**Background**

Schools, clubs and hobby shops want a first soldering kit that does something lively once it is built. We need a small running robot that follows light. It is sold as a kit for ages 14 and up, for indoor use on tables and hard floors. The builder should be able to see the working parts and trace how light becomes motion. We expect to sell 20,000 kits a year.

**Goals**

- Run towards the brighter side, and stand still in the dark.
- Start in light of 100 lx, a dim living room, when set to do so. Each side's sensitivity is adjusted by finger, so that the builder can make it run straight.
- Run at 0.5 m/s or more on a smooth table.
- Run for 2.5 hours on one set of cells, drawing no more than 0.85 W in room light.
- Be built by a beginner with a soldering iron, side cutters, pliers and a screwdriver.

**Constraints**

- Supply: 3 V from two AAA cells (IEC R03), each up to 10.5 mm across and 44.5 mm long, changed without tools.
- Finished size: within 120 × 70 × 45 mm (length, width, height).
- Mass: no more than 80 g with cells.
- Handling: survive a thumb pressing a cell home with 20 N while the robot stands on a table, 10 N against the ends of the on/off control, and 0.05 N m against the ends of each adjuster.
- Solder and parts must meet the RoHS limits, lead included.
- Parts cost: no more than €5 a kit at this volume, without cells and packing.

# The design

## What the brief asks of the drive

I take the finished robot at 69 g, or 0.68 N. For brisk starts I want about 0.1 N at each driven wheel, three tenths of the weight in all. Small 3 V brush motors give 0.2 mN m at 6,000 rpm.

- Speed: 0.5 m/s at 100 rev/s needs a wheel of at least 1.6 mm.
- Force: 0.1 N from 0.2 mN m needs a wheel of no more than 4 mm.

So the wheel can be little more than a rubber sleeve on the motor shaft. The hardest load is the thumb on a cell, 20 N against a weight of 0.68 N.

## Wheels thinner than their motors

| Choice | Option | Outcome |
|---|---|---|
| Drive | Geared motors, large wheels | Two gear trains more to pay for out of €5 |
| | Level shafts, 12 mm wheels to clear a 9.2 mm thick motor | 0.2 / 6 = 0.033 N each, and 3.8 m/s |
| | **Leaning shafts, 3 mm tyres** | 0.2 / 1.5 = 0.13 N each, and 0.94 m/s |
| Lean | 30° below the deck | Needs windows 21.2 mm wide, which puts the outer tyre edges 70.2 mm apart, over the 70 mm limit |
| | **45°** | 57.6 mm |
| Chassis | Moulded body with a board inside | A tool, and 9.5 g for a 100 × 60 × 1.5 mm ABS top alone; hides the circuit |
| | **The circuit board itself** | No further piece |
| Tail | Fixed skid | 0.2 N × 0.25 = 0.05 N drag |
| | **Roller** | About 0.016 N |
| Control | Microcontroller | Needs programming; the builder can't trace it |
| | **Two crossed transistor channels** | Every step is visible |

At 45° a 9.2 mm motor needs a window of 9.2 / sin 45° + 1.6 = 14.6 mm in a 1.6 mm board. I cut 14.8 mm. The frame then leans on the window's inner top edge and outer bottom edge, which set its angle. The two windows leave a 10.4 mm strip between them.

The windows alone would let a motor slide to any depth, and a beginner has no jig to set it. So two wire staples stand across the strip, 8 mm apart, on pads that join no track. The lower edge of each end cap meets one leg of both, which sets the motor's depth and squares it. A 5 N pinch on the shaft's tip puts up to 2.5 N on each staple, 2.2 mm above the deck, and the staple's bridge shares it between two legs. Only the solder under the board holds them: 1.25 × (2.2 + 1.6) = 4.8 N mm, or about 95 MPa in 0.8 mm wire. Friction at the window's edges takes part of that, but soft copper yields at about 70 MPa, so this wire must be ordered half-hard, good for about 200 MPa.

The shafts stand 11 mm out of the frames, a length to be ordered. The tyres touch the floor on their lower rims, 53 mm apart and 72 mm ahead of the roller. The board stands about 9° nose up.

## Force, grip and turning

The cells lie between roller and motors. With the mass centred an estimated 21 mm behind the tyres, the roller carries 0.2 N and each tyre 0.24 N.

- At rated torque a tyre needs a friction of 0.133 / 0.24 = 0.55. Clean rubber should give that; dust may not.
- At stall it would push 0.7 / 1.5 = 0.47 N, so a blocked robot spins its tyres before its motors stall.
- The roller doesn't swivel, so it skids in a turn. About a stopped tyre, the other gives 0.133 × 53.3 = 7.1 N mm against the roller's 0.05 × 72 = 3.6 N mm.

## The thumb on the cell

The cell's middle is 37.8 mm behind the tyres, so the tail takes 20 × 37.8 / 71.7 = 10.5 N, about 11 N with its own weight.

**Tail.** A rectifier diode is the roller's axle: cheap, straight and ready to solder. Its soft copper leads are only 0.8 mm thick (section modulus 0.050 mm³). With the diode's body in the middle, half the load bends 3.3 mm of free lead: 5.5 × 3.3 / 2 = 9 N mm, or 180 MPa, which would bend it. I shift the body to one end, so that the roller bears only beside the notch's walls. The longer lever is then about 0.7 mm, giving about 3.9 N mm, or 78 MPa. When the roller drifts 0.4 mm towards the long lead, the lever at the diode's body grows to 1.1 mm: up to 6 N mm, or 120 MPa, and more if the thumb presses nearer the tail. That is beyond soft copper, so the diode has to be changed to one with copper-plated steel leads.

**Tyres.** The cell is 5.8 mm off centre, so the nearer tyre takes up to 7.7 N. At the bush that gives 7.7 × 0.71 × 8.2 = 45 N mm, or 135 MPa in the 1.5 mm hardened shaft. That is safe: hardened steel yields above 500 MPa.

**Board.** At the holder's screw hole, about 37 mm of net width carries 350 N mm, or 22 MPa. That is low for glass laminate, which breaks at about 400 MPa.

## From light to the opposite motor

Each sensor drives the motor on the other side, so the brighter side's far wheel runs faster and the robot turns to the light.

A phototransistor giving 0.2 mA at 100 lx feeds a 10 kΩ trimmer. The first transistor opens at 0.6 V: 0.06 mA, or 30 lx, with the trimmer fully clockwise, and 60 lx at mid-turn. In the dark nothing flows.

That NPN transistor draws about 21 mA through 100 Ω from the base of a PNP transistor, which feeds the motor. A stalled motor takes 0.3 A. A BC327 carries 0.8 A; a BC557-size 0.1 A type would not do. A red LED across each motor shows which channel is on.

The total is 2 × (100 + 21 + 5) = 252 mA, and I allow 0.28 A.

## Pieces, materials and processes

| Piece | Material | Process, and what it asks |
|---|---|---|
| Board | FR4, 1.6 mm | Etched on one side for cost, drilled, routed; inner corners 0.8 mm radius |
| Roller | Acetal | Moulded; tread drafted both ways, bore opening to one end |
| Trimmer spindles, 2 | PA6-GF30 | Moulded; parted under the grip |
| Tyres, 2 | EPDM | Cut square from extruded tube; no tool of their own |
| Motor links, 4 | Tinned copper | 0.6 mm wire, cut and bent |
| Motor stops, 2 | Tinned copper, half-hard | 0.8 mm wire, cut and bent |
| Motors, cell holder, switch, trimmers, diode, small parts | – | Bought |

At 20,000 a year the two small moulds pay. The holder is bought complete with contacts and leads. Its bay is 10.7 mm across for the 10.5 mm cell. One M3 screw holds it, and its front wall stands 0.1 mm from both motor frames, which keep it from turning.

## Wires

The holder's red and black leads loop over the tail into holes either side of the centre line. The switch breaks the red one and so cuts everything. Stiff bare links join the motor tags to the board. The board's own connections are tracks underneath.

## Building and service

1. Thread the roller on the diode, bend the leads and solder them from below.
2. Solder the resistors, motor stops, switch, sensors, transistors, trimmers and LEDs, lowest first. Hold each motor stop with the pliers, its ends only 1.2 mm through the board, until one leg is soldered; pushed down to the deck, it would miss the end caps. Press in the spindles with a thumb behind each rotor.
3. Tin the lands at the windows' outer corners with tin-copper solder. Hold the board upside down and slide in a motor until its end cap meets the stops. Pinch the shaft's tip towards the board, which leans the frame on both edges, and melt one land to it. Then solder the other, and do the same with the second motor.
4. Push the tyres on flush with the shaft tips; solder the links.
5. Set the holder against the motors, screw it down and solder its leads.
6. Fit the cells and trim for a straight run.

Cells snap out by hand, and a worn tyre pulls off.

## Check against the brief

| Target | Verdict |
|---|---|
| Turns to light, still in the dark | Dark: met from rest, no base current; whether the LEDs' own light can keep it running at full sensitivity is to be tested. Turning: to be tested on dusty floors |
| Starts at 100 lx | To be tested in room light; with a typical sensor the first transistor opens at 60 lx at mid-turn, 30 lx fully clockwise. Each side has its own finger-turned spindle; trimming to a straight run is to be tried there too |
| 0.5 m/s | To be tested; 0.94 m/s before slip |
| 0.85 W | To be tested: 0.28 A × 3 V = 0.84 W running, with little margin; starting takes more |
| 2.5 h | To be tested; needs 0.7 Ah from AAA cells at this drain |
| Beginner's tools only | Met once the wire stops are half-hard: they set the motors' depth, so the iron, cutters, pliers and screwdriver are enough |
| AAA cells, no tools | Met: 10.7 mm bay for 10.5 mm, snap-in; a 44.5 mm cell leaves its spring 4.1 mm |
| 120 × 70 × 45 mm | Met: about 101 × 60 × 38 mm as it stands, LEDs included |
| 80 g | Met: 69 g |
| 20 N on a cell | Not met as drawn: the diode's leads are the weak spot, at up to 120 MPa against a yield of about 70 MPa. To be tested with steel leads |
| 10 N and 0.05 N m on controls | Spindle not yet shown: 39 MPa in shear against about 65 MPa for moist PA6-GF30, without the notch where hexagon meets neck. To be tested with the bought switch and trimmers |
| RoHS | Solder is lead-free; bought parts to be confirmed |
| €5 | Not costed: board, moulded pieces and bought parts must be priced at 20,000 a year before release. Served by the board as chassis, direct drive, one copper side and a diode for an axle |

design.py (build123d, millimetres) builds the pieces and their assembly, and ends with product, the parts list, where each made piece names the folder of its shop programs. Its other words: bodies: what moves as one, the first standing still; joins: how the copies of a body hold; joints: a tree, each at 0 in the pose drawn; holds_by: the pair that keeps a setting, or hand, or load; stops: copies that meet at the end of a range; rolls: how it runs on the floor; cables: drawn only; order: each copy with the way it comes from, and how far; show: about six seconds of the product at work; along: threaded on before the wire is fixed; in_place: wound, tied or threaded where it sits; yearly: how many are made in a year; spec: the ratings, loads, sizes and flows of such a product; drives: what moves each axis. Part 1 of 2:

FILE: design.py
"""Running Microbug: a light-seeking robot whose circuit board is its chassis.

Deck coordinates: x forward from the tail edge, y to the left, z up from the board's top face.
"""

from math import asin, atan2, cos, degrees, hypot, radians, sin, tan

from build123d import *


# Board
BOARD_L, BOARD_W, BOARD_T = 100, 60, 1.6
TAIL_W, TAIL_R = 49, 7.5
FLANK = [(22.5, 20.1), (33.3, 19.2)]  # where the side's three arcs meet, behind and ahead of the waist
LOBE_R = 9
SHOULDER_Y = 28.5  # where the side meets the front lobe
NOSE_X = 95.4
NOTCH_L, NOTCH_W = 6.5, 11.8
WINDOW_L, WINDOW_W, WINDOW_Y = 18.5, 14.8, 12.6
ROUTER_R = 0.8  # the cutter leaves round corners in the windows and the notch
FINE_HOLE, WIRE_HOLE, PIN_HOLE, SCREW_HOLE = 0.8, 1.0, 1.2, 3.4
CLIPPED = BOARD_T + 1.2  # leads are clipped this far below the deck

# Motors, in their own coordinates: z along the shaft, from the end cap's face toward the tyre
MOTOR_X, MOTOR_TILT = 74.4, 45
MOTOR_SUNK = 8.6  # from the end cap's face to the middle of the window
MOTOR_W, MOTOR_T, MOTOR_L = 18.2, 9.2, 19
FRAME_T, FRAME_R, FRAME_OPEN = 0.8, 1.2, 11.6
CAP_W, CAP_T, CAP_L, CAP_STEP, CAP_WALL = 11, 8.8, 4.9, 1.7, 1
CAP_BOSS_D, CAP_BOSS_H = 4, 0.8
MAGNET_Z, MAGNET_L, MAGNET_GAP, AIR_GAP = 8.2, 7.4, 7.6, 0.4
SHAFT_D, SHAFT_BACK = 1.5, 1.4
SHAFT_OUT = 11  # it carries the tyre right to its running rim
SHAFT_BORE = SHAFT_D + 0.04
BUSH_D, BUSH_IN, BUSH_OUT = 4, 0.3, 1.3
CORE_D, CORE_L, CORE_ARM, CORE_SHOE, CORE_SLOT, CORE_HUB = 8.2, 7, 1.2, 0.7, 1.5, 2.8
CORE_Z = MAGNET_Z + (MAGNET_L - CORE_L) / 2
COIL_BUILD = 1.9
POLES, POLE_TURN, SLOT_TURN = 3, 30, 90
COMMUTATOR_D, COMMUTATOR_Z, COMMUTATOR_L, SEGMENT_T = 2.7, 1.35, 3.9, 0.2
THRUST_D, THRUST_T = 2.8, 0.25
TAG_X, TAG_Z, TAG_W, TAG_T = 6.6, -2.2, 1.6, 0.25
BEAD_D = 1.9  # the solder that fills a tag's eye
BRUSH_PRESS = 0.15  # the leaf is sprung onto the commutator
BRUSH_LOOP, BRUSH_BEND, BRUSH_TIP = 2.8, 1.2, 1  # the leaf's hairpin, and its length past the contact
LAND_FROM, LAND_W, LAND_GAP = 11, 1.5, 0.52  # copper round the windows' outer corners, where the frames slope under the board
DROP_D, DROP_IN = 2.2, 0.8  # the solder that rises through those corners
TYRE_D, TYRE_L = 3, 9
TYRE_BORE = SHAFT_D - 0.3  # stretched onto the shaft
TYRE_Z = MOTOR_L + SHAFT_OUT - TYRE_L  # a flat pusher stops on the shaft's tip, which leaves the tyre clear of the bush

# Motor links
LINK_D, LINK_R, LINK_KNEE, LINK_PAST = 0.6, 1.2, 1, 1.2
REAR_LINK, LEFT_LINK, RIGHT_LINK = (66.4, 1.7), (80.3, 0), (85, 0)  # their holes

# Motor stops: wire staples across the strip between the windows, whose legs meet the lower edges of both end caps
STOP_D, STOP_Y, STOP_H = 0.8, 3.28, 3.5
MOTOR_STOPS = MOTOR_X - 4, MOTOR_X + 4

# Tail roller, on a DO-41 diode as its axle. It carries 0.2 N, and 11 N when a cell is pressed home on the table.
# It bears only at its ends, next to the notch's sides: on the diode's body at the left, and on the long lead at the right.
ROLLER_X, ROLLER_D, ROLLER_L = 2.7, 6.5, 11
DIODE_D, DIODE_L, DIODE_WIRE, DIODE_PITCH = 2.7, 5.2, 0.8, 17
DIODE_Y = (ROLLER_L - DIODE_L) / 2  # the body ends flush with the roller's open end
ROLLER_BORE, ROLLER_CHAMFER, ROLLER_CROWN = DIODE_D + 0.5, 0.3, 1.5  # the bore clears the body's inner end
JOURNAL_D, JOURNAL_L, JOURNAL_TAPER, JOURNAL_LEAD = DIODE_WIRE + 0.2, 0.8, 2, 0.7  # behind a funnel, and narrowest at the end face
ROLLER_Z = -BOARD_T - DIODE_WIRE / 2  # the leads bear on the board's underside, which spares their pads

# Cell holder, for two IEC R03 (AAA) cells; bought with its contacts and leads
DRAFT = 0.6
LEAN = tan(radians(DRAFT))
CELL_D, CELL_L, CELL_Y = 10.3, 44.3, 5.8
HOLDER_L, HOLDER_W, HOLDER_H, HOLDER_R = 53.5, 24.5, 11.6, 3
HOLDER_GAP = 0.1  # its front wall stands against both motor frames, which keep it from turning on its screw
HOLDER_X = MOTOR_X - MOTOR_W / 2 - HOLDER_GAP - HOLDER_L / 2
FLOOR_T, END_T, ROOT_R = 1.3, 1.8, 0.35
BAY_R = 5.35  # clears the largest R03 cell, 10.5 x 44.5, by the moulding's tolerance
CELL_Z = FLOOR_T + CELL_D / 2
BAY_END, BAY_SIDE = HOLDER_L / 2 - END_T, CELL_Y + BAY_R
LIP_FROM, LIP_TO, LIP_Y, LIP_TOP, LIP_R = 8.4, 22.4, 9.8, 10.6, 1.5
LIP_Z = CELL_Z + (BAY_R**2 - (LIP_Y - CELL_Y) ** 2) ** 0.5
LIP_NOTCH_Z = 5  # a notch parts each lip from its end wall, so that it grips a cell of 9.8 and passes one of 10.5
LIP_WINDOW_Y = 9.3  # slots in the floor under the lips, which let the side walls spring
RIB_T, RIB_LOW, RIB_HIGH, RIB_SLOPE = 0.9, 4.5, 10, 10
SPARE_HOLE_AT, SPARE_HOLE = (14.7, 2.6), 3
SEAT_D, SEAT_H, SEAT_HOLE = 8, 2.1, 3.2  # the screw's seat
LEAD_D, LEAD_EXIT, LEAD_HOLE = 1.3, (1.9, 2.9), (8.5, 8.6)
# The two leads' loops over the deck: places, and the heading at each
RED_LOOP = [((6, 2.2, 6), (-0.6, 0.1, 0.8)), ((2.8, 6.5, 12), (-0.15, 0.9, 0.4)), ((4.6, 12, 10), (0.45, 0.2, -0.85))]
BLACK_LOOP = [((5.6, -2.6, 4.8), (-0.8, -0.45, 0.4)), ((1, -10, 6.2), (-0.25, -1, -0.1)), ((4.6, -17, 4), (1, -0.05, -0.25)), ((8.4, -12.8, 2.8), (0.15, 0.95, -0.25))]
STRIP_T, STRIP_W, STRIP_R, EYE_D = 0.3, 2.4, 0.5, 7.6  # tags and series link
RIVET_D, RIVET_BORE, RIVET_HEAD_D, RIVET_HEAD_H, RIVET_RAMP = 1.8, 1.2, 4.8, 0.7, 30
RIVET_HOLE = RIVET_D + 0.2
RIVET_GRIP, RIVET_ROLL_D, RIVET_ROLL_H = END_T + STRIP_T, 3, 0.3
SPRING_WIRE, SPRING_BASE_R, SPRING_TIP_R, SPRING_EYE_R, SPRING_TURNS = 0.6, 3.7, 1.9, 1.25, 3
PANEL_RIM, PANEL_DEPTH = 0.8, SPRING_WIRE  # sunk by the spring's wire, so that all four rivets have one grip
SPRING_FITTED = 2 * BAY_END - CELL_L - RIVET_HEAD_H - 2 * STRIP_T
SPRING_FREE, SPRING_FORCE = 7.5, 6.5  # free length, and newtons as fitted
SCREW_D, SCREW_L, SCREW_HEAD_D, SCREW_RIM = 3, 8, 5.5, 0.4  # ISO 7046 M3
WASHER_D, WASHER_BORE, WASHER_T = 6.2, 3.1, 0.8  # DIN 127 B
NUT_AF, NUT_H = 5.5, 2.4  # ISO 4032

# Slide switch
SWITCH_AT, SWITCH_PITCH, SWITCH_TRAVEL = (10.1, 14.3), 3, 3
SWITCH_L, SWITCH_H, SWITCH_SHELL, SWITCH_WIRE = 10.6, 5, 0.35, 0.9
CLAW_W, CLAW_PITCH = 1.6, 7  # the shell's tabs round its base
SWITCH_BASE_Y, SWITCH_BASE_T, SWITCH_FRONT_Y = 1.4, 0.9, 6.7  # from the row of pins
KNOB_W, KNOB_H, KNOB_L = 3, 2.4, 2.8

# Trimmers, 10 mm upright type with a hexagon of 2 for the spindle
TRIMMER_AT, TRIMMER_Z, TRIMMER_PITCH, TRIMMER_SWING = (91, 7.2), 8, 5, 120
TRIMMER_D, TRIMMER_FRONT, TRIMMER_BACK, TRIMMER_FOOT = 10.2, -0.6, -5.1, 2.2  # faces from the two front pins
LEG_T, LEG_W, LEG_H = 0.3, 1.6, 4.6
WIPER_TAB_W, WIPER_TAB_L, WIPER_TAB_SUNK = 2.2, 0.8, 0.5  # the collector's tab, folded into a notch on top of the case
ROTOR_DISC_D, ROTOR_HUB_D, ROTOR_HEX = 6, 4, 2
SPINDLE_PLUG_L, SPINDLE_PLUG_AF = 4, ROTOR_HEX - 0.1  # the hexagon carries the torque
CRUSH_RIBS, CRUSH_R, CRUSH_BITE, CRUSH_LEAD = 3, 0.25, 0.1, 0.8  # ribs on its flats bite into the rotor and hold it in
SPINDLE_NECK_D, SPINDLE_NECK_L = 2.8, 4.8
SPINDLE_GRIP_D, SPINDLE_GRIP_L, SPINDLE_FLUTES = 3, 5.4, 12

# Small parts of the left channel; the right channel's lie opposite
RESISTOR_D, RESISTOR_L, RESISTOR_WIRE, RESISTOR_PITCH = 2.4, 6.2, 0.55, 10.16
BASE_RESISTOR, SENSOR_RESISTOR, LED_RESISTOR = (51.4, 19.1, 45), (66.6, 23.8, 0), (80, 23.8, 0)  # x, y, turn
TO92_D, TO92_H, TO92_FLAT, TO92_WIRE, TO92_PITCH = 4.8, 4.6, 1.3, 0.45, 1.27
TO92_SPREAD, TO92_STAND = 2.54, 4.2
NPN_AT, PNP_AT = (40.5, 15.2), (58.2, 18)
LENS_D, LENS_RIM_H, LENS_BLEND, LENS_WIRE, LENS_PITCH = 2.9, 0.9, 0.6, 0.5, 2.54
LENS_CAST, LENS_ANVIL = 0.6, (0.9, 0.54, 0.4)  # each lead ends in an anvil, this far inside the lens
EYE_TURN = 45  # the pads of LEDs and sensors face forward and outward
LED_AT, LED_H, LED_RIM_D = (88.6, 18.9), 4.6, 3.3
LED_YAW, LED_RISE, LED_REACH, LED_Z, LED_BEND = 21, 20, 12.5, 14, 8
SENSOR_AT, SENSOR_H = (93, 23.4), 3.8
SENSOR_RIM_D, SENSOR_FLAT = 3.8, 1.65  # the rim's flat marks the collector
CHIP_W, CHIP_T = 0.8, 0.25
SENSOR_RISE, SENSOR_REACH, SENSOR_Z, SENSOR_BEND = 20, 4.1, 4, 1.8

ON_BASE = (Align.CENTER, Align.CENTER, Align.MIN)
SIDES = (1, -1)  # left, right


# ---------------------------------------------------------------- places on the deck

def seat(side, x, y, turn=0):
    """The place of a left-channel part, or of its twin on the right."""
    return Location((x, side * y, 0), (0, 0, side * turn))


def motor_place(side):
    """The motor leans on the window's inner top edge and outer bottom edge, which set its tilt."""
    shaft = Vector(0, side * sin(radians(MOTOR_TILT)), -cos(radians(MOTOR_TILT)))
    window = Vector(MOTOR_X, side * WINDOW_Y, -BOARD_T / 2)
    return Plane(window - shaft * MOTOR_SUNK, x_dir=(-side, 0, 0), z_dir=shaft).location


def npn_place(side):
    return Location((NPN_AT[0], side * NPN_AT[1], 0), (0, 0, 90 - 90 * side))


def pnp_place(side):
    return Location((PNP_AT[0], side * PNP_AT[1], 0), (0, 0, -90))


def tag_eye(side, ahead):
    """The eye of a motor's front (ahead = 1) or rear (-1) solder tag."""
    return (motor_place(side) * Pos(-side * ahead * TAG_X, 0, TAG_Z)).position


LINKS = {  # hole in the board, eye of the tag
    "left rear": (Vector(REAR_LINK), tag_eye(1, -1)),
    "right rear": (Vector(REAR_LINK[0], -REAR_LINK[1]), tag_eye(-1, -1)),
    "left": (Vector(LEFT_LINK), tag_eye(1, 1)),
    "right": (Vector(RIGHT_LINK), tag_eye(-1, 1)),
}


def link_place(name):
    hole, eye = LINKS[name]
    return Location(hole, (0, 0, degrees(atan2(eye.Y - hole.Y, eye.X - hole.X))))


def lead_holes():
    """Each part's holes in the board, by its reference: the drill, and the places in the order of its pins."""
    def row(place, *pins):
        return [tuple((place * Pos(*pin)).position)[:2] for pin in pins]

    axial = (-RESISTOR_PITCH / 2, 0), (RESISTOR_PITCH / 2, 0)
    triangle = (-TO92_SPREAD, 0), (0, TO92_SPREAD), (TO92_SPREAD, 0)
    track = (0, -TRIMMER_PITCH / 2), (-TRIMMER_PITCH / 2, 0), (0, TRIMMER_PITCH / 2)  # both alike: clockwise, the wiper leaves pin 1
    holes = {
        "J1": (WIRE_HOLE, row(Pos(LEAD_HOLE[0], 0), (0, LEAD_HOLE[1]), (0, -LEAD_HOLE[1]))),
        "SW1": (PIN_HOLE, row(Pos(*SWITCH_AT), (SWITCH_PITCH, 0), (0, 0), (-SWITCH_PITCH, 0))),
        "H2": (PIN_HOLE, row(Pos(ROLLER_X, 0), (0, DIODE_PITCH / 2), (0, -DIODE_PITCH / 2))),
        "M1": (WIRE_HOLE, row(Pos(), LINKS["left rear"][0], LINKS["left"][0])),
        "M2": (WIRE_HOLE, row(Pos(), LINKS["right"][0], LINKS["right rear"][0])),
        **{f"H{n}": (WIRE_HOLE, row(Pos(x, 0), (0, STOP_Y), (0, -STOP_Y))) for n, x in enumerate(MOTOR_STOPS, 3)},  # joined to no track
    }
    for n, side in enumerate((-1, 1)):
        pair = (0, -side * LENS_PITCH / 2), (0, side * LENS_PITCH / 2)
        for k, resistor in enumerate((SENSOR_RESISTOR, BASE_RESISTOR, LED_RESISTOR), 1):
            holes[f"R{3 * n + k}"] = FINE_HOLE, row(seat(side, *resistor), *axial)
        holes[f"Q{5 + n}"] = FINE_HOLE, row(seat(side, *SENSOR_AT, EYE_TURN), *reversed(pair))  # the collector lies outward
        holes[f"D{1 + n}"] = FINE_HOLE, row(seat(side, *LED_AT, EYE_TURN), *pair)
        holes[f"RV{1 + n}"] = PIN_HOLE, row(seat(side, *TRIMMER_AT), *track)
        holes[f"Q{2 * n + 1}"] = FINE_HOLE, row(npn_place(side), *triangle)
        holes[f"Q{2 * n + 2}"] = FINE_HOLE, row(pnp_place(side), *triangle)
    return holes


def bent_wire(corners, d, bend):
    """Round wire through the corners, each bent to one centre-line radius."""
    with BuildPart() as wire:
        with BuildLine() as path:
            FilletPolyline(*corners, radius=bend)
        with BuildSketch(Plane(corners[0], z_dir=Vector(corners[1]) - Vector(corners[0]))):
            Circle(d / 2)
        sweep(path=path.line)
    return wire.part


# ---------------------------------------------------------------- chassis

def board_outline():
    lobe_x, lobe_y = BOARD_L - LOBE_R, BOARD_W / 2 - LOBE_R
    shoulder = (lobe_x - (LOBE_R**2 - (SHOULDER_Y - lobe_y) ** 2) ** 0.5, SHOULDER_Y)
    cheek = (NOSE_X, lobe_y - (LOBE_R**2 - (NOSE_X - lobe_x) ** 2) ** 0.5)
    with BuildSketch() as outline:
        with BuildLine():
            edge = Polyline((NOTCH_L, 0), (NOTCH_L, NOTCH_W / 2), (0, NOTCH_W / 2), (0, TAIL_W / 2 - TAIL_R))
            for point in ((TAIL_R, TAIL_W / 2), *FLANK, shoulder):
                edge = TangentArc(edge @ 1, point, tangent=edge % 1)
            ThreePointArc(shoulder, (BOARD_L, lobe_y), cheek)
            Line(cheek, (NOSE_X, 0))
            mirror(about=Plane.XZ)
        make_face()
        for x, radius in ((NOTCH_L, ROUTER_R), (shoulder[0], 3), (NOSE_X, ROUTER_R)):
            fillet([v for v in outline.vertices() if abs(v.X - x) < 0.01 and abs(v.Y) > 1], radius)
        with Locations((MOTOR_X, WINDOW_Y), (MOTOR_X, -WINDOW_Y)):
            RectangleRounded(WINDOW_L, WINDOW_W, ROUTER_R, mode=Mode.SUBTRACT)
    return outline.sketch


def make_board():
    with BuildPart() as board:
        extrude(board_outline(), amount=BOARD_T, dir=(0, 0, 1))
        with Locations((HOLDER_X, 0)):
            Hole(SCREW_HOLE / 2)
        for drill, places in lead_holes().values():
            with Locations(*places):
                Hole(drill / 2)
    return board.part


def roller_bore():
    """Open at -z for the diode's body, and narrowed at +z to a journal on its lead."""
    half, mouth = ROLLER_L / 2, ROLLER_BORE / 2
    floor = half - JOURNAL_L - JOURNAL_LEAD
    with BuildPart() as bore:
        with BuildSketch(Plane.XZ):
            Polygon((0, -half), (mouth + ROLLER_CHAMFER, -half), (mouth, ROLLER_CHAMFER - half), (mouth - LEAN * (half + floor), floor),
                    (JOURNAL_D / 2 + JOURNAL_L * tan(radians(JOURNAL_TAPER)), half - JOURNAL_L), (JOURNAL_D / 2, half), (0, half), align=None)
        revolve(axis=Axis.Z)
    return bore.part


def make_roller():
    """Drafted both ways from the middle, which crowns the tread a little."""
    half = ROLLER_L / 2
    end_r = ROLLER_D / 2 - half * tan(radians(ROLLER_CROWN))
    with BuildPart() as roller:
        with BuildSketch(Plane.XZ) as section:
            Polygon((0, -half), (end_r, -half), (ROLLER_D / 2, 0), (end_r, half), (0, half), align=None)
            fillet(section.vertices().group_by(Axis.X)[1], 0.3)
        revolve(axis=Axis.Z)
        add(roller_bore(), mode=Mode.SUBTRACT)
    return roller.part


def make_diode_body():
    with BuildPart() as body:
        Cylinder(DIODE_D / 2, DIODE_L, rotation=(90, 0, 0))
        fillet(body.edges().filter_by(GeomType.CIRCLE), 0.25)
    return body.part


def axle_lead(start):
    """It runs along the board's underside and turns up into its hole beside the notch."""
    y = DIODE_PITCH / 2
    return bent_wire([(0, start, 0), (0, y, 0), (0, y, 0.2 - ROLLER_Z)], DIODE_WIRE, 0.7)


def make_diode_lead():
    return axle_lead(DIODE_L / 2 + DIODE_Y)


def make_diode_long_lead():
    return axle_lead(DIODE_L / 2 - DIODE_Y)


# ---------------------------------------------------------------- drives

def make_motor_frame():
    """A steel U with folded edges; lugs hold the magnets, and four tabs close over the end cap."""
    inside_w, inside_t = MOTOR_W - 2 * FRAME_T, MOTOR_T - 2 * FRAME_T
    with BuildPart() as frame:
        with BuildSketch(Plane.XY.offset(CAP_STEP)):
            RectangleRounded(MOTOR_W, MOTOR_T, FRAME_R)
        extrude(amount=MOTOR_L - CAP_STEP)
        chamfer(frame.edges().group_by(Axis.Z)[-1], FRAME_T / 2)
        with BuildSketch(Plane.XY.offset(CAP_STEP)):
            RectangleRounded(inside_w, inside_t, FRAME_R - FRAME_T)
            Rectangle(FRAME_OPEN, 2 * MOTOR_T)
        extrude(amount=MOTOR_L - CAP_STEP - FRAME_T, mode=Mode.SUBTRACT)
        for z in (MAGNET_Z - 1, MAGNET_Z + MAGNET_L):
            with BuildSketch(Plane.XY.offset(z)):
                with GridLocations((FRAME_OPEN + MAGNET_GAP) / 2 + 0.5, MOTOR_T - 1.4, 2, 2):
                    RectangleRounded((FRAME_OPEN - MAGNET_GAP) / 2 + 0.5, 1.1, 0.3)
            extrude(amount=1)
        with BuildSketch(Plane.XY.offset(CAP_STEP)):
            RectangleRounded(MOTOR_W, MOTOR_T, FRAME_R)
            Rectangle(MOTOR_W - 4.2, MOTOR_T, mode=Mode.SUBTRACT)
            Rectangle(MOTOR_W, MOTOR_T - 5.4, mode=Mode.SUBTRACT)
        extrude(amount=-FRAME_T)
        chamfer(frame.edges().group_by(Axis.Z)[0], 0.3)
        with Locations((0, 0, MOTOR_L - FRAME_T)):
            Cylinder(BUSH_D / 2 - 0.5, FRAME_T, align=ON_BASE, mode=Mode.SUBTRACT)
    return frame.part


def make_motor_magnet():
    with BuildPart() as magnet:
        with BuildSketch():
            RectangleRounded(MOTOR_W - 2 * FRAME_T, MOTOR_T - 2 * FRAME_T, FRAME_R - FRAME_T)
            Circle(CORE_D / 2 + AIR_GAP, mode=Mode.SUBTRACT)
            split(bisect_by=Plane.YZ.offset(MAGNET_GAP / 2))
        extrude(amount=MAGNET_L)
    return magnet.part


def make_motor_cap():
    """The brush chamber, with the rear bearing moulded in."""
    with BuildPart() as cap:
        Box(CAP_W, CAP_T, CAP_L, align=ON_BASE)
        fillet(cap.edges().group_by(Axis.Z)[0], 0.7)
        with BuildSketch(Plane.XY.offset(CAP_STEP)):
            RectangleRounded(MOTOR_W - 2 * FRAME_T, MOTOR_T - 2 * FRAME_T, FRAME_R - FRAME_T)
        extrude(amount=CAP_L - CAP_STEP)
        with BuildSketch():
            Circle(CAP_BOSS_D / 2)
        extrude(amount=-CAP_BOSS_H, taper=20)
        with BuildSketch(Plane.XY.offset(CAP_WALL)):
            RectangleRounded(CAP_W - 2 * CAP_WALL, CAP_T - 2 * CAP_WALL, 1.5)
        extrude(amount=CAP_L, mode=Mode.SUBTRACT)
        with BuildSketch(Plane.XY.offset(CAP_STEP)):  # the slit that holds the brushes
            Rectangle(2 * TAG_X + TAG_W, TAG_T)
        extrude(amount=CAP_L, mode=Mode.SUBTRACT)
        with BuildSketch():  # two curved sight slots
            for start in (125, 305):
                SlotArc(CenterArc((0, 0), 3.3, start, 35, mode=Mode.PRIVATE), 0.5)
        extrude(amount=CAP_WALL, mode=Mode.SUBTRACT)
        Hole(SHAFT_BORE / 2)
    return cap.part


def make_motor_brush():
    """A solder tag with a tinned eye, and the leaf that bears on the commutator in line with the magnets."""
    leaf_z, leaf_w, leaf_t, touch = CAP_STEP + 0.7, 1.4, 0.1, COMMUTATOR_D / 2 - BRUSH_PRESS
    root = CAP_W / 2 - CAP_WALL - 0.2
    with BuildPart() as brush:
        with BuildSketch(Plane.XZ):
            with Locations((TAG_X, (TAG_Z + leaf_z + leaf_w) / 2)):
                Rectangle(TAG_W, leaf_z + leaf_w - TAG_Z)
            with Locations(((root + TAG_X) / 2, leaf_z + leaf_w / 2)):
                Rectangle(TAG_X - root, leaf_w)
            with Locations((TAG_X, TAG_Z)):
                Circle(TAG_W / 2 + 0.05, mode=Mode.SUBTRACT)
        extrude(amount=TAG_T / 2, both=True)
        with Locations((TAG_X, 0, TAG_Z)):
            Torus(TAG_W / 2, 0.35, rotation=(90, 0, 0))
        with BuildSketch(Plane.XZ):  # solder runs down the tag in a drop
            with Locations((TAG_X, 0)):
                Ellipse(TAG_W / 2 - 0.1, CAP_STEP - 0.1)
            split(bisect_by=Plane.YZ.offset(TAG_X))
        revolve(axis=Axis((TAG_X, 0, 0), (0, 0, 1)))
        with Locations((TAG_X, 0, TAG_Z)):
            Cylinder(BEAD_D / 2, BEAD_D, rotation=(90, 0, 0), mode=Mode.SUBTRACT)
        with BuildSketch(Plane.XY.offset(leaf_z)):  # a coil is reversed as its pole faces a magnet
            with BuildLine():
                FilletPolyline((root, -TAG_T / 2), (root, BRUSH_LOOP), (touch + leaf_t / 2, BRUSH_LOOP), (touch + leaf_t / 2, -BRUSH_TIP), radius=BRUSH_BEND)
            trace(line_width=leaf_t)
        extrude(amount=leaf_w, dir=(0, 0, 1))
    return brush.part


def make_motor_bush():
    with BuildPart() as bush:
        with Locations((0, 0, -FRAME_T - BUSH_IN)):
            Cylinder(BUSH_D / 2 - 0.5, FRAME_T + BUSH_IN, align=ON_BASE)
        Cylinder(BUSH_D / 2, BUSH_OUT, align=ON_BASE)
        chamfer(bush.edges().sort_by(Axis.Z)[-1], 0.6)
        Hole(SHAFT_BORE / 2)
    return bush.part


def make_motor_shaft():
    with BuildPart() as shaft:
        with Locations((0, 0, -SHAFT_BACK)):
            Cylinder(SHAFT_D / 2, SHAFT_BACK + MOTOR_L + SHAFT_OUT, align=ON_BASE)
        chamfer(shaft.edges().filter_by(GeomType.CIRCLE), 0.3)
    return shaft.part


def make_motor_core():
    """The stack of three-pole laminations."""
    with BuildPart() as core:
        with BuildSketch():
            Circle(CORE_D / 2)
            Circle(CORE_D / 2 - CORE_SHOE, mode=Mode.SUBTRACT)
            with PolarLocations(CORE_D / 2, POLES, SLOT_TURN):
                Rectangle(CORE_D / 2, CORE_SLOT, mode=Mode.SUBTRACT)
            with PolarLocations((CORE_D - CORE_SHOE) / 4, POLES, POLE_TURN):
                Rectangle((CORE_D - CORE_SHOE) / 2, CORE_ARM)
            Circle(CORE_HUB / 2)
            Circle(SHAFT_D / 2, mode=Mode.SUBTRACT)
        extrude(amount=CORE_L)
    return core.part


def make_motor_winding():
    """One coil round each pole."""
    inner, outer, width = CORE_HUB / 2, CORE_D / 2 - CORE_SHOE, CORE_ARM + 2 * COIL_BUILD
    with BuildPart() as coil:
        with BuildSketch(Plane.XZ.rotated((0, 0, -59))):
            with Locations(((inner + outer) / 2, CORE_L / 2)):
                RectangleRounded(outer - inner, CORE_L + 2 * COIL_BUILD, 0.9)
        revolve(axis=Axis.Z, revolution_arc=118)
        with BuildSketch(Plane.YZ):
            with Locations((0, CORE_L / 2)):
                RectangleRounded(width + 1, CORE_L + 2 * COIL_BUILD + 0.2, COIL_BUILD + 0.6)
                Rectangle(CORE_ARM, CORE_L, mode=Mode.SUBTRACT)
        extrude(amount=CORE_D, mode=Mode.INTERSECT)
    with BuildPart() as winding:
        with PolarLocations(0, POLES, POLE_TURN):
            add(coil.part)
    return winding.part


def make_commutator_hub():
    with BuildPart() as hub:
        Cylinder(COMMUTATOR_D / 2 - SEGMENT_T, CORE_Z - COMMUTATOR_Z, align=ON_BASE)
        with Locations((0, 0, COMMUTATOR_L)):
            Cylinder(COMMUTATOR_D / 2 + 0.8, 0.6, align=ON_BASE)
        Hole(SHAFT_D / 2)
    return hub.part


def make_commutator():
    """Three copper segments, each with the riser to which two coil ends are soldered."""
    r = COMMUTATOR_D / 2
    with BuildPart() as commutator:
        with BuildSketch():
            Circle(r)
            Circle(r - SEGMENT_T, mode=Mode.SUBTRACT)
            with PolarLocations(r, POLES, POLE_TURN):
                Rectangle(r, SEGMENT_T, mode=Mode.SUBTRACT)
        extrude(amount=COMMUTATOR_L)
        with Locations((0, 0, COMMUTATOR_L - SEGMENT_T / 2)):
            with PolarLocations(r + 0.7, POLES, SLOT_TURN):
                Box(1.6, 0.7, SEGMENT_T)
        with Locations((0, 0, COMMUTATOR_L + 0.3)):
            with PolarLocations(r + 1.45, POLES, SLOT_TURN):
                Sphere(0.55)
    return commutator.part


def make_thrust_washer():
    with BuildPart() as washer:
        Cylinder(THRUST_D / 2, THRUST_T, align=ON_BASE)
        Hole(SHAFT_D / 2)
    return washer.part


def land_outline():
    """The land round the left window's front outer corner, from the window's middle."""
    with BuildSketch() as land:
        for reach, mode in ((LAND_GAP + LAND_W, Mode.ADD), (LAND_GAP, Mode.SUBTRACT)):
            RectangleRounded(WINDOW_L + 2 * reach, WINDOW_W + 2 * reach, ROUTER_R + reach, mode=mode)
        with Locations((FRAME_OPEN / 2, LAND_FROM - WINDOW_Y)):
            Rectangle(WINDOW_L, WINDOW_W, align=(Align.MIN, Align.MIN), mode=Mode.INTERSECT)
    return land.sketch


def make_solder_seam():
    """It fills the wedge between a land and the frame's sloping flange, and runs on along the frame's side."""
    reach = LAND_GAP + LAND_W
    frame = Pos(-MOTOR_X, -WINDOW_Y, BOARD_T) * motor_place(1)
    with BuildPart() as drop:
        with Locations((WINDOW_L / 2 - DROP_IN, WINDOW_W / 2 - DROP_IN, DROP_IN / 2)):
            Sphere(DROP_D / 2)
        with BuildSketch():
            RectangleRounded(WINDOW_L, WINDOW_W, ROUTER_R)
        extrude(amount=DROP_D, mode=Mode.INTERSECT)
    with BuildPart() as seam:
        with BuildSketch():
            RectangleRounded(WINDOW_L + 2 * reach, WINDOW_W + 2 * reach, ROUTER_R + reach)
        extrude(amount=-reach - ROUTER_R / 2, taper=45)
        with Locations((FRAME_OPEN / 2, LAND_FROM - WINDOW_Y, 0)):
            Box(WINDOW_L, WINDOW_W, WINDOW_W, align=(Align.MIN, Align.MIN, Align.CENTER), mode=Mode.INTERSECT)
        add(drop.part)
        with BuildSketch(Plane(frame)):
            RectangleRounded(MOTOR_W, MOTOR_T, FRAME_R)
        extrude(amount=MOTOR_L, mode=Mode.SUBTRACT)
    return seam.part


def make_mirrored_seam():
    with BuildPart() as seam:
        add(make_solder_seam())
        mirror(about=Plane.YZ, mode=Mode.REPLACE)
    return seam.part


def make_solder_bead():
    with BuildPart() as bead:
        Sphere(BEAD_D / 2)
        Hole(LINK_D / 2)
    return bead.part


def make_tyre():
    with BuildPart() as tyre:
        Cylinder(TYRE_D / 2, TYRE_L, align=ON_BASE)
        Hole(TYRE_BORE / 2)
    return tyre.part


def link_corners(name):
    """Up out of its hole, then straight through the tag's eye."""
    hole, eye = LINKS[name]
    knee, top = Vector(0, 0, LINK_KNEE), Vector(hypot(eye.X - hole.X, eye.Y - hole.Y), 0, eye.Z)
    return [Vector(0, 0, -CLIPPED), knee, top + (top - knee).normalized() * LINK_PAST]


def bead_place(name):
    """In the tag's eye, along the link."""
    foot, knee, tip = link_corners(name)
    along = (tip - knee).normalized()
    return link_place(name) * Plane(tip - along * LINK_PAST, z_dir=along).location


def make_rear_link():
    return bent_wire(link_corners("left rear"), LINK_D, LINK_R)


def make_left_link():
    return bent_wire(link_corners("left"), LINK_D, LINK_R)


def make_right_link():
    return bent_wire(link_corners("right"), LINK_D, LINK_R)


def make_motor_stop():
    return bent_wire([(0, -STOP_Y, -CLIPPED), (0, -STOP_Y, STOP_H), (0, STOP_Y, STOP_H), (0, STOP_Y, -CLIPPED)], STOP_D, STOP_D)


# ---------------------------------------------------------------- cell holder

def holder_windows():
    """The room under the four lips, open through the floor."""
    with BuildPart() as windows:
        with BuildSketch(Plane.YZ):
            with BuildLine():
                Polyline((LIP_Y, LIP_Z), (LIP_WINDOW_Y, 0), (BAY_SIDE + LEAN * CELL_Z, 0), (BAY_SIDE, CELL_Z))
                RadiusArc((BAY_SIDE, CELL_Z), (LIP_Y, LIP_Z), -BAY_R)
            make_face()
        extrude(amount=BAY_END)
        with BuildSketch(Plane.XZ):
            with Locations(((LIP_FROM + LIP_TO) / 2, 0)):
                Trapezoid(LIP_TO - LIP_FROM + 0.8, HOLDER_H, 87, align=(Align.CENTER, Align.MIN))
        extrude(amount=-HOLDER_W, mode=Mode.INTERSECT)
        mirror(about=Plane.XZ)
        mirror(about=Plane.YZ)
    return windows.part


def holder_end_cuts(end):
    """The sunk panel and the holes of the front (end = 1) or rear (-1) wall."""
    face = Plane((end * HOLDER_L / 2, 0, 0), x_dir=(0, end, 0), z_dir=(end, 0, 0))
    with BuildPart() as cuts:
        with BuildSketch(face):
            with Locations((0, HOLDER_H / 2)):
                RectangleRounded(HOLDER_W - 2 * PANEL_RIM, HOLDER_H - 2 * PANEL_RIM, HOLDER_R - PANEL_RIM)
            with Locations((-CELL_Y, CELL_Z)):  # a boss behind the plus contact
                Circle(RIVET_ROLL_D / 2 + 1, mode=Mode.SUBTRACT)
        extrude(amount=-PANEL_DEPTH)
        fillet(cuts.edges().group_by(Axis((0, 0, 0), face.z_dir))[0], ROOT_R)
        with BuildSketch(face):
            with Locations((CELL_Y, CELL_Z), (-CELL_Y, CELL_Z)):
                Circle(RIVET_HOLE / 2)
            if end < 0:
                with Locations(LEAD_EXIT, (-LEAD_EXIT[0], LEAD_EXIT[1])):
                    Circle(LEAD_D / 2 + 0.1)
        extrude(amount=-END_T - 0.2)
    return cuts.part


def make_holder():
    half_l, half_w = HOLDER_L / 2, HOLDER_W / 2
    outer_r = half_w - LEAN * CELL_Z - CELL_Y
    with BuildPart() as lips:  # they curl over the cells and snap them in
        with BuildSketch(Plane.YZ):
            with Locations((CELL_Y, CELL_Z)):
                Circle(outer_r)
                Circle(BAY_R, mode=Mode.SUBTRACT)
            Polygon((LIP_Y, CELL_Z), (HOLDER_W, CELL_Z), (HOLDER_W, HOLDER_H), (LIP_Y + 0.3, HOLDER_H), (LIP_Y, LIP_Z), align=None, mode=Mode.INTERSECT)
        extrude(amount=BAY_END)
        with BuildSketch(Plane.XZ) as side:
            with Locations(((LIP_FROM + LIP_TO) / 2, CELL_Z)):
                Trapezoid(LIP_TO - LIP_FROM, LIP_TOP - CELL_Z, 85, align=(Align.CENTER, Align.MIN))
            fillet(side.vertices().group_by(Axis.Y)[-1].sort_by(Axis.X)[0], LIP_R)
        extrude(amount=-HOLDER_W, mode=Mode.INTERSECT)
        mirror(about=Plane.XZ)
        mirror(about=Plane.YZ)
    with BuildPart() as rib:  # between the cells; it leaves room for the screw, and for the series link in front
        for end, reach in ((1, BAY_END - 1.4), (-1, BAY_END + 0.5)):
            with BuildSketch(Plane.XZ):
                corners = [(SEAT_D / 2 + 1, FLOOR_T), (BAY_END + 0.5, FLOOR_T), (BAY_END + 0.5, RIB_LOW), (reach + 0.2, RIB_LOW),
                           (reach, RIB_HIGH), (reach - 1.5, RIB_HIGH), (reach - RIB_SLOPE, RIB_LOW), (SEAT_D / 2 + 2, RIB_LOW)]
                Polygon(*[(end * x, z) for x, z in corners[::end]], align=None)
            extrude(amount=RIB_T, both=True)
        with BuildSketch(Plane.YZ):
            Trapezoid(RIB_T + 2 * LEAN * RIB_HIGH, HOLDER_H, 90 - DRAFT, align=(Align.CENTER, Align.MIN))
        extrude(amount=half_l, both=True, mode=Mode.INTERSECT)
    with BuildPart() as screw_seat:  # hollowed at both sides for the cells
        with Locations((0, 0, FLOOR_T)):
            Cone(SEAT_D / 2 + 0.3, SEAT_D / 2, SEAT_H - FLOOR_T, align=ON_BASE)
        with Locations((0, CELL_Y, CELL_Z + 0.1), (0, -CELL_Y, CELL_Z + 0.1)):
            Cylinder(BAY_R, HOLDER_L, rotation=(0, 90, 0), mode=Mode.SUBTRACT)
    with BuildPart() as holder:
        with BuildSketch(Plane.YZ) as section:
            Trapezoid(HOLDER_W, HOLDER_H, 90 - DRAFT, align=(Align.CENTER, Align.MIN))
            fillet(section.vertices().group_by(Axis.Y)[-1], HOLDER_R)
        extrude(amount=half_l, both=True)
        with BuildSketch(Plane.XY.offset(CELL_Z)):  # the side walls stop at the cells' middle
            Rectangle(2 * BAY_END, 2 * HOLDER_W)
        extrude(amount=HOLDER_H, taper=-DRAFT, mode=Mode.SUBTRACT)
        with BuildSketch(Plane.XY.offset(CELL_Z)):
            RectangleRounded(2 * BAY_END, 2 * BAY_SIDE, ROOT_R + 0.1)
        extrude(amount=FLOOR_T - CELL_Z, taper=DRAFT, mode=Mode.SUBTRACT)
        add(rib.part)
        fillet(holder.edges().filter_by_position(Axis.Z, FLOOR_T - 0.01, FLOOR_T + 0.01).filter_by(lambda e: e.length > 2), ROOT_R)
        add(lips.part)
        for side in SIDES:
            with BuildSketch(Plane.XZ.offset(side * BAY_SIDE)):
                with GridLocations(LIP_TO + BAY_END, 0, 2, 1):
                    with Locations((0, LIP_NOTCH_Z)):
                        RectangleRounded(BAY_END - LIP_TO, CELL_Z, 0.8, align=(Align.CENTER, Align.MIN))
            extrude(amount=BAY_SIDE - LIP_WINDOW_Y, both=True, mode=Mode.SUBTRACT)
        add(screw_seat.part)
        with Locations((0, 0, SEAT_H)):
            CounterSinkHole(SEAT_HOLE / 2, SCREW_HEAD_D / 2 + SCREW_RIM, counter_sink_angle=90)
        with Locations(SPARE_HOLE_AT, (-SPARE_HOLE_AT[0], -SPARE_HOLE_AT[1])):
            Hole(SPARE_HOLE / 2)
        for room in (holder_windows(), holder_end_cuts(1), holder_end_cuts(-1)):
            add(room, mode=Mode.SUBTRACT)
    return holder.part


TAG_REACH = hypot(CELL_Y - LEAD_EXIT[0], CELL_Z - LEAD_EXIT[1])
TAG_TURN = degrees(atan2(CELL_Z - LEAD_EXIT[1], CELL_Y - LEAD_EXIT[0]))


def make_lead_tag():
    """It lies under a rear contact, and the lead is soldered in its tail."""
    with BuildPart() as tag:
        with BuildSketch() as blank:
            Circle(EYE_D / 2)
            SlotCenterPoint((TAG_REACH / 2, 0), (TAG_REACH, 0), STRIP_W)
            fillet([v for v in blank.vertices() if 0 < v.X < EYE_D / 2], STRIP_R)
            Circle(RIVET_HOLE / 2, mode=Mode.SUBTRACT)
            with Locations((TAG_REACH, 0)):
                Circle(WIRE_HOLE / 2, mode=Mode.SUBTRACT)
        extrude(amount=STRIP_T)
    return tag.part


def make_series_link():
    with BuildPart() as link:
        with BuildSketch() as blank:
            Rectangle(2 * CELL_Y, STRIP_W)
            with Locations((CELL_Y, 0), (-CELL_Y, 0)):
                Circle(EYE_D / 2)
            fillet([v for v in blank.vertices() if abs(v.X) < CELL_Y and abs(v.Y) > 0.1], STRIP_R)
            with Locations((CELL_Y, 0), (-CELL_Y, 0)):
                Circle(RIVET_HOLE / 2, mode=Mode.SUBTRACT)
        extrude(amount=STRIP_T)
    return link.part


def make_rivet():
    """Semi-tubular. Its head is the plus contact, a cone that the cell's pip rides up; turned round, it holds a spring by the eye."""
    with BuildPart() as rivet:
        Cone(RIVET_HEAD_D / 2, RIVET_HEAD_D / 2 - RIVET_HEAD_H / tan(radians(RIVET_RAMP)), RIVET_HEAD_H, align=ON_BASE)
        fillet(rivet.edges().sort_by(Axis.Z)[-1], 1)
        with Locations((0, 0, -RIVET_GRIP)):
            Cylinder(RIVET_D / 2, RIVET_GRIP, align=ON_BASE)
        with Locations((0, 0, -RIVET_GRIP - RIVET_ROLL_H)):
            Cylinder(RIVET_ROLL_D / 2, RIVET_ROLL_H, align=ON_BASE)
            Cylinder(RIVET_BORE / 2, RIVET_ROLL_H + RIVET_BORE / 2, align=ON_BASE, mode=Mode.SUBTRACT)
        fillet(rivet.edges().group_by(Axis.Z)[0], 0.2)
    return rivet.part


def make_cell_spring():
    """Conical, drawn pressed by the cell: an eye, a flat spiral out to the base, the coils and a closed tip."""
    low, high = SPRING_WIRE / 2, SPRING_FITTED - SPRING_WIRE / 2
    stages = [(0.75, SPRING_EYE_R, low), (0.75, SPRING_BASE_R, low), (0.25, SPRING_BASE_R, low),  # turns, radius and height reached
              (SPRING_TURNS, SPRING_TIP_R + 0.2, high), (0.5, SPRING_TIP_R, high)]
    points, r, z = [], SPRING_EYE_R, low
    for turns, to_r, to_z in stages:
        steps = round(12 * turns)
        for k in range(steps):
            turn, part = radians(30 * len(points)), k / steps
            reach = r + (to_r - r) * part
            points.append((reach * cos(turn), reach * sin(turn), z + (to_z - z) * part))
        r, z = to_r, to_z
    with BuildPart() as spring:
        with BuildLine():
            path = Spline(*points)
        with BuildSketch(Plane(path @ 0, z_dir=path % 0)):
            Circle(SPRING_WIRE / 2)
        sweep(path=path)
    return spring.part


def make_cell():
    with BuildPart() as cell:
        Cylinder(CELL_D / 2, CELL_L - 1.2, align=ON_BASE)
        fillet(cell.edges().filter_by(GeomType.CIRCLE), 0.5)
        Cylinder(1.85, CELL_L, align=ON_BASE)
        fillet(cell.edges().sort_by(Axis.Z)[-1], 0.3)
    return cell.part


def make_screw():
    cone = (SCREW_HEAD_D - SCREW_D) / 2
    with BuildPart() as screw:
        with BuildSketch(Plane.XZ):
            Polygon((0, 0), (0, -SCREW_L), (SCREW_D / 2 - 0.3, -SCREW_L), (SCREW_D / 2, 0.3 - SCREW_L), (SCREW_D / 2, -SCREW_RIM - cone),
                    (SCREW_HEAD_D / 2, -SCREW_RIM), (SCREW_HEAD_D / 2, 0), align=None)
        revolve(axis=Axis.Z)
        for plane in (Plane.XZ, Plane.YZ):  # cross recess
            with BuildSketch(plane):
                Polygon((-1.5, 0), (-0.4, -1.7), (0.4, -1.7), (1.5, 0), align=None)
            extrude(amount=0.3, both=True, mode=Mode.SUBTRACT)
    return screw.part


def make_lock_washer():
    with BuildPart() as washer:
        Cylinder(WASHER_D / 2, WASHER_T, align=ON_BASE)
        Hole(WASHER_BORE / 2)
        with Locations(Location((WASHER_D / 2, 0, WASHER_T / 2), (30, 0, 0))):
            Box(WASHER_D * 0.6, 0.25, 4 * WASHER_T, mode=Mode.SUBTRACT)
    return washer.part


def make_nut():
    with BuildPart() as nut:
        Cylinder(NUT_AF / 2 + 0.45, NUT_H, align=ON_BASE)
        chamfer(nut.edges().filter_by(GeomType.CIRCLE), 0.4)
        with BuildSketch():
            RegularPolygon(NUT_AF / 2, 6, major_radius=False)
        extrude(amount=NUT_H, mode=Mode.INTERSECT)
        Hole(SCREW_D / 2)
    return nut.part


# ---------------------------------------------------------------- controls

def switch_plane(y):
    """Across the switch at y from its pins, centred on the slider's line, facing the knob."""
    return Plane((0, y, SWITCH_H / 2), x_dir=(1, 0, 0), z_dir=(0, 1, 0))


SWITCH_BACK_Y = SWITCH_BASE_Y + SWITCH_BASE_T
SWITCH_ROOM = SWITCH_FRONT_Y - SWITCH_BACK_Y - SWITCH_SHELL


def make_switch_shell():
    with BuildPart() as shell:
        with BuildSketch(switch_plane(SWITCH_BACK_Y)):
            Rectangle(SWITCH_L, SWITCH_H)
        extrude(amount=SWITCH_FRONT_Y - SWITCH_BACK_Y)
        fillet(shell.edges().group_by(Axis.Y)[-1].filter_by(Axis.X), 0.5)
        with BuildSketch(switch_plane(SWITCH_BACK_Y)):
            Rectangle(SWITCH_L - 2 * SWITCH_SHELL, SWITCH_H - 2 * SWITCH_SHELL)
        extrude(amount=SWITCH_ROOM, mode=Mode.SUBTRACT)
        with BuildSketch(switch_plane(SWITCH_BACK_Y)):  # the slot's ends stop the knob
            Rectangle(KNOB_W + SWITCH_TRAVEL, KNOB_H + 0.2)
        extrude(amount=SWITCH_FRONT_Y, mode=Mode.SUBTRACT)
        with BuildSketch(switch_plane(SWITCH_BACK_Y)):  # four tabs fold round the base
            with GridLocations(CLAW_PITCH, SWITCH_H - SWITCH_SHELL, 2, 2):
                Rectangle(CLAW_W, SWITCH_SHELL)
        extrude(amount=-SWITCH_BASE_T)
        with BuildSketch(switch_plane(SWITCH_BASE_Y)):
            with GridLocations(CLAW_PITCH, SWITCH_H - 1.2, 2, 2):
                Rectangle(CLAW_W, 1.2)
        extrude(amount=-SWITCH_SHELL)
    return shell.part


def make_switch_base():
    with BuildPart() as base:
        with BuildSketch(switch_plane(SWITCH_BASE_Y)):
            Rectangle(SWITCH_L, SWITCH_H)
            with GridLocations(CLAW_PITCH, SWITCH_H - SWITCH_SHELL, 2, 2):
                Rectangle(CLAW_W, SWITCH_SHELL, mode=Mode.SUBTRACT)
        extrude(amount=SWITCH_BASE_T)
    return base.part


def make_switch_pin():
    return bent_wire([(0, SWITCH_BASE_Y, SWITCH_H / 2), (0, 0, SWITCH_H / 2), (0, 0, -CLIPPED)], SWITCH_WIRE, SWITCH_WIRE)


def make_switch_slider():
    with BuildPart() as slider:
        with BuildSketch(switch_plane(SWITCH_BACK_Y + 0.05)):
            Rectangle(SWITCH_L - SWITCH_TRAVEL - 1, SWITCH_H - 2 * SWITCH_SHELL - 0.1)
        extrude(amount=SWITCH_ROOM - 0.1)
        with BuildSketch(switch_plane(SWITCH_FRONT_Y + KNOB_L)):
            Rectangle(KNOB_W, KNOB_H)
        extrude(amount=-KNOB_L - 1)
        chamfer(slider.edges().group_by(Axis.Y)[-1], 0.2)
    return slider.part


def trimmer_plane(x):
    """Across the trimmer's axis at x from its front pins, facing forward."""
    return Plane((x, 0, TRIMMER_Z), x_dir=(0, 1, 0), z_dir=(1, 0, 0))


TRIMMER_FLOOR = TRIMMER_BACK + 0.7  # of the recess in the case's back
WIPER_TAB_Z = TRIMMER_Z + TRIMMER_D / 2 - WIPER_TAB_SUNK


def make_trimmer_case():
    with BuildPart() as case:
        with BuildSketch(trimmer_plane(TRIMMER_BACK)):
            Circle(TRIMMER_D / 2)
            Rectangle(TRIMMER_PITCH + 2, TRIMMER_Z - TRIMMER_FOOT, align=(Align.CENTER, Align.MAX))
        extrude(amount=TRIMMER_FRONT - TRIMMER_BACK)
        chamfer(case.edges().group_by(Axis.X)[-1], 0.5)
        with BuildSketch(trimmer_plane(TRIMMER_BACK)):
            Circle(TRIMMER_D / 2 - 0.8)
            Rectangle(WIPER_TAB_W + 0.2, 2 * TRIMMER_Z)
        extrude(amount=TRIMMER_FLOOR - TRIMMER_BACK, mode=Mode.SUBTRACT)
        with BuildSketch(Plane.XY.offset(WIPER_TAB_Z)):  # the notch for the collector's tab
            Polygon(*[(x, side * y) for side in SIDES for x, y in [(TRIMMER_BACK, WIPER_TAB_W), (TRIMMER_FLOOR + WIPER_TAB_L, WIPER_TAB_W / 2 + 0.1)][::side]], align=None)
        extrude(amount=WIPER_TAB_SUNK, dir=(0, 0, 1), mode=Mode.SUBTRACT)
        with BuildSketch(trimmer_plane(TRIMMER_FRONT)):
            Circle(ROTOR_HUB_D / 2 + 0.55)
        extrude(amount=-0.8, mode=Mode.SUBTRACT)
        with BuildSketch(trimmer_plane(TRIMMER_FRONT)):
            Circle(ROTOR_HUB_D / 2 + 0.04)
        extrude(amount=TRIMMER_BACK, mode=Mode.SUBTRACT)
    return case.part


def trimmer_leg(height):
    """A flat pin whose shoulders stand on the board."""
    with BuildPart() as leg:
        Box(LEG_T, LEG_W, height, align=ON_BASE)
        with Locations((0, 0, -CLIPPED)):
            Box(LEG_T, PIN_HOLE - 0.2, CLIPPED, align=ON_BASE)
    return leg.part


def make_trimmer_pin():
    """One end of the carbon track."""
    with BuildPart() as pin:
        add(trimmer_leg(LEG_H))
        with Locations((TRIMMER_FRONT / 2, 0, LEG_H - LEG_T / 2)):
            Box(-TRIMMER_FRONT, LEG_W, LEG_T)
    return pin.part


def make_trimmer_wiper():
    """The wiper's collector ring, which runs down the case's back to the middle pin."""
    pin_x = -TRIMMER_PITCH / 2
    with BuildPart() as wiper:
        with BuildSketch(trimmer_plane(TRIMMER_FLOOR)):
            Circle(ROTOR_DISC_D / 2 + 0.7)
            with Locations((0, TRIMMER_FOOT - LEG_T - TRIMMER_Z)):
                Rectangle(WIPER_TAB_W, WIPER_TAB_Z - TRIMMER_FOOT + 2 * LEG_T, align=(Align.CENTER, Align.MIN))
            Circle(ROTOR_HUB_D / 2 + 0.2, mode=Mode.SUBTRACT)
        extrude(amount=-LEG_T)
        with Locations((TRIMMER_FLOOR + WIPER_TAB_L / 2, 0, WIPER_TAB_Z)):
            Box(WIPER_TAB_L, WIPER_TAB_W, LEG_T, align=ON_BASE)
        with Locations(((TRIMMER_FLOOR + pin_x) / 2, 0, TRIMMER_FOOT - LEG_T / 2)):
            Box(pin_x - TRIMMER_FLOOR, LEG_W, LEG_T)
        with Locations((pin_x, 0, 0)):
            add(trimmer_leg(TRIMMER_FOOT))
    return wiper.part


def make_trimmer_rotor():
    with BuildPart() as rotor:
        with BuildSketch(trimmer_plane(TRIMMER_FLOOR - 0.35)):
            Circle(ROTOR_DISC_D / 2)
        extrude(amount=-0.9)
        fillet(rotor.edges().sort_by(Axis.X)[0], 0.3)
        with BuildSketch(trimmer_plane(TRIMMER_FRONT)):
            Circle(ROTOR_HUB_D / 2)
        extrude(amount=TRIMMER_BACK - TRIMMER_FRONT)
        with BuildSketch(trimmer_plane(TRIMMER_FRONT)):
            Circle(ROTOR_HUB_D / 2 + 0.45)
        extrude(amount=-0.75)
        with BuildSketch(trimmer_plane(TRIMMER_FRONT)):
            RegularPolygon(ROTOR_HEX / 2, 6, major_radius=False)
        extrude(amount=-SPINDLE_PLUG_L - 0.5, mode=Mode.SUBTRACT)
    return rotor.part

def make_spindle():
    """A ribbed hexagon plug below z = 0, a plain neck and a fluted grip."""
    with BuildPart() as spindle:
        with BuildSketch():
            RegularPolygon(SPINDLE_PLUG_AF / 2, 6, major_radius=False)
        extrude(amount=-SPINDLE_PLUG_L)
        chamfer(spindle.edges().group_by(Axis.Z)[0], 0.3)
        with Locations((0, 0, 0.3 - SPINDLE_PLUG_L)):
            with PolarLocations(ROTOR_HEX / 2 + CRUSH_BITE - CRUSH_R, CRUSH_RIBS, 30):
                Cone(CRUSH_R / 5, CRUSH_R, CRUSH_LEAD, align=ON_BASE)
                with Locations((0, 0, CRUSH_LEAD)):
                    Cylinder(CRUSH_R, SPINDLE_PLUG_L - 0.3 - CRUSH_LEAD, align=ON_BASE)
        Cone(SPINDLE_NECK_D / 2 - LEAN * SPINDLE_NECK_L, SPINDLE_NECK_D / 2, SPINDLE_NECK_L, align=ON_BASE)
        for z, d in ((0, SPINDLE_GRIP_D), (SPINDLE_GRIP_L, SPINDLE_GRIP_D - 2.5 * LEAN * SPINDLE_GRIP_L)):
            with BuildSketch(Plane.XY.offset(SPINDLE_NECK_L + z)):
                Circle(d / 2)
                with PolarLocations(d / 2 + 0.1, SPINDLE_FLUTES):
                    Circle(0.25, mode=Mode.SUBTRACT)
        loft(ruled=True)
    return spindle.part


# ---------------------------------------------------------------- small parts

def make_resistor_body():
    cap = RESISTOR_L / 4
    with BuildPart() as body:
        with Locations((0, 0, RESISTOR_D / 2)):
            with GridLocations(RESISTOR_L - cap, 0, 2, 1):
                Cylinder(RESISTOR_D / 2, cap, rotation=(0, 90, 0))
        fillet(body.edges().filter_by(GeomType.CIRCLE), 0.6)
        with Locations((0, 0, RESISTOR_D / 2)):
            Cylinder(RESISTOR_D / 2 - 0.15, RESISTOR_L - cap, rotation=(0, 90, 0))
    return body.part


def make_resistor_lead():
    x = RESISTOR_PITCH / 2
    return bent_wire([(RESISTOR_L / 2, 0, RESISTOR_D / 2), (x, 0, RESISTOR_D / 2), (x, 0, -CLIPPED)], RESISTOR_WIRE, 0.9)


def make_transistor_body():
    with BuildPart() as body:
        with BuildSketch(Plane.XY.offset(TO92_STAND)):
            Circle(TO92_D / 2)
            split(bisect_by=Plane.XZ.offset(TO92_FLAT), keep=Keep.BOTTOM)
        extrude(amount=TO92_H)
        fillet(body.edges().group_by(Axis.Z)[-1], 0.25)
    return body.part


def spread_leg(root, foot):
    """A transistor's legs are spread to a triangle."""
    return bent_wire([(*root, TO92_STAND), (*root, TO92_STAND - 0.8), (*foot, 0.6), (*foot, -CLIPPED)], TO92_WIRE, 0.8)


def make_outer_leg():
    return spread_leg((TO92_PITCH, 0), (TO92_SPREAD, 0))


def make_base_leg():
    return spread_leg((0, 0), (0, TO92_SPREAD))


def lens(height, rim_d):
    """Epoxy, cast over the ends of its two leads."""
    with BuildPart() as body:
        Cylinder(LENS_D / 2, height, align=ON_BASE)
        fillet(body.edges().sort_by(Axis.Z)[-1], LENS_D / 2 - 0.1)
        Cylinder(rim_d / 2, LENS_RIM_H, align=ON_BASE)
        with Locations((0, 0, LENS_RIM_H)):
            Cone(rim_d / 2, LENS_D / 2, LENS_BLEND, align=ON_BASE)
        with GridLocations(0, LENS_PITCH, 1, 2):
            Cylinder(LENS_WIRE / 2, LENS_CAST, align=ON_BASE, mode=Mode.SUBTRACT)
            with Locations((0, 0, LENS_CAST)):
                Box(*LENS_ANVIL, mode=Mode.SUBTRACT)
    return body.part


def stalk(reach, z, rise, bend):
    """A lead that rises from its hole and bends over toward x."""
    tip = Vector(reach, 0, z) + Vector(LENS_CAST, 0, 0).rotate(Axis.Y, -rise)
    with BuildPart() as wire:
        add(bent_wire([(0, 0, -CLIPPED), (0, 0, z - reach * tan(radians(rise))), tip], LENS_WIRE, bend))
        with Locations(tip):
            Box(*LENS_ANVIL, rotation=(0, 90 - rise, 0))
    return wire.part


LED_FOOT = Vector(0, LENS_PITCH / 2).rotate(Axis.Z, EYE_TURN - LED_YAW)  # the left anode's hole, seen along the feeler
LED_SPLAY = degrees(atan2(LENS_PITCH / 2 - LED_FOOT.Y, LED_REACH))  # the leads open to the lens's pitch


def make_led_lens():
    return lens(LED_H, LED_RIM_D)


def make_led_anode():
    return stalk(LED_REACH - LED_FOOT.X, LED_Z, LED_RISE, LED_BEND)


def make_led_cathode():
    return stalk(LED_REACH + LED_FOOT.X, LED_Z, LED_RISE, LED_BEND)


def make_sensor_chip():
    """The die and its pad, on the anvil of the collector at +y."""
    with BuildPart() as chip:
        with BuildSketch(Plane.XY.offset(LENS_CAST + LENS_ANVIL[2] / 2)):
            with Locations((0, -CHIP_W / 2)):
                Rectangle(CHIP_W, (CHIP_W + LENS_PITCH) / 2, align=(Align.CENTER, Align.MIN))
        extrude(amount=CHIP_T)
    return chip.part


def make_sensor_lens():
    with BuildPart() as body:
        add(lens(SENSOR_H, SENSOR_RIM_D))
        split(bisect_by=Plane.XZ.offset(-SENSOR_FLAT))
        add(make_sensor_chip(), mode=Mode.SUBTRACT)
    return body.part


def make_sensor_lead():
    return stalk(SENSOR_REACH, SENSOR_Z, SENSOR_RISE, SENSOR_BEND)


# ---------------------------------------------------------------- the robot on the floor

# It stands nose up on the roller and on the lower rims of the two tyres.
TYRE_RIM = (motor_place(1) * Pos(0, -TYRE_D / 2, TYRE_Z + TYRE_L)).position
WHEELBASE, DROP = TYRE_RIM.X - ROLLER_X, ROLLER_Z - TYRE_RIM.Z
PITCH = degrees(atan2(DROP, WHEELBASE) - asin(ROLLER_D / 2 / hypot(DROP, WHEELBASE)))
DECK = Pos(ROLLER_X, 0, ROLLER_D / 2) * Rot(0, -PITCH, 0) * Pos(-ROLLER_X, 0, -ROLLER_Z)

AXLE = DECK * Pos(ROLLER_X, 0, ROLLER_Z)
HOLDER = DECK * Pos(HOLDER_X, 0, 0)
SWITCH = DECK * Pos(*SWITCH_AT)
MOTORS = [DECK * motor_place(side) for side in SIDES]
TRIMMERS = [DECK * seat(side, *TRIMMER_AT) for side in SIDES]
LEDS = [DECK * seat(side, *LED_AT, LED_YAW) for side in SIDES]
SENSORS = [DECK * seat(side, *SENSOR_AT, EYE_TURN) for side in SIDES]
EYES = [s * Pos(SENSOR_REACH, 0, SENSOR_Z) * Rot(0, 90 - SENSOR_RISE, 0) * Rot(0, 0, 90 - 90 * side) for s, side in zip(SENSORS, SIDES)]
WINDOWS = [DECK * Pos(MOTOR_X, side * WINDOW_Y, -BOARD_T) * Rot(0, 0, 90 - 90 * side) for side in SIDES]
NPNS, PNPS = [DECK * npn_place(side) for side in SIDES], [DECK * pnp_place(side) for side in SIDES]
RESISTORS_100 = [DECK * seat(side, *at) for at in (SENSOR_RESISTOR, BASE_RESISTOR) for side in SIDES]
RESISTORS_220 = [DECK * seat(side, *LED_RESISTOR) for side in SIDES]
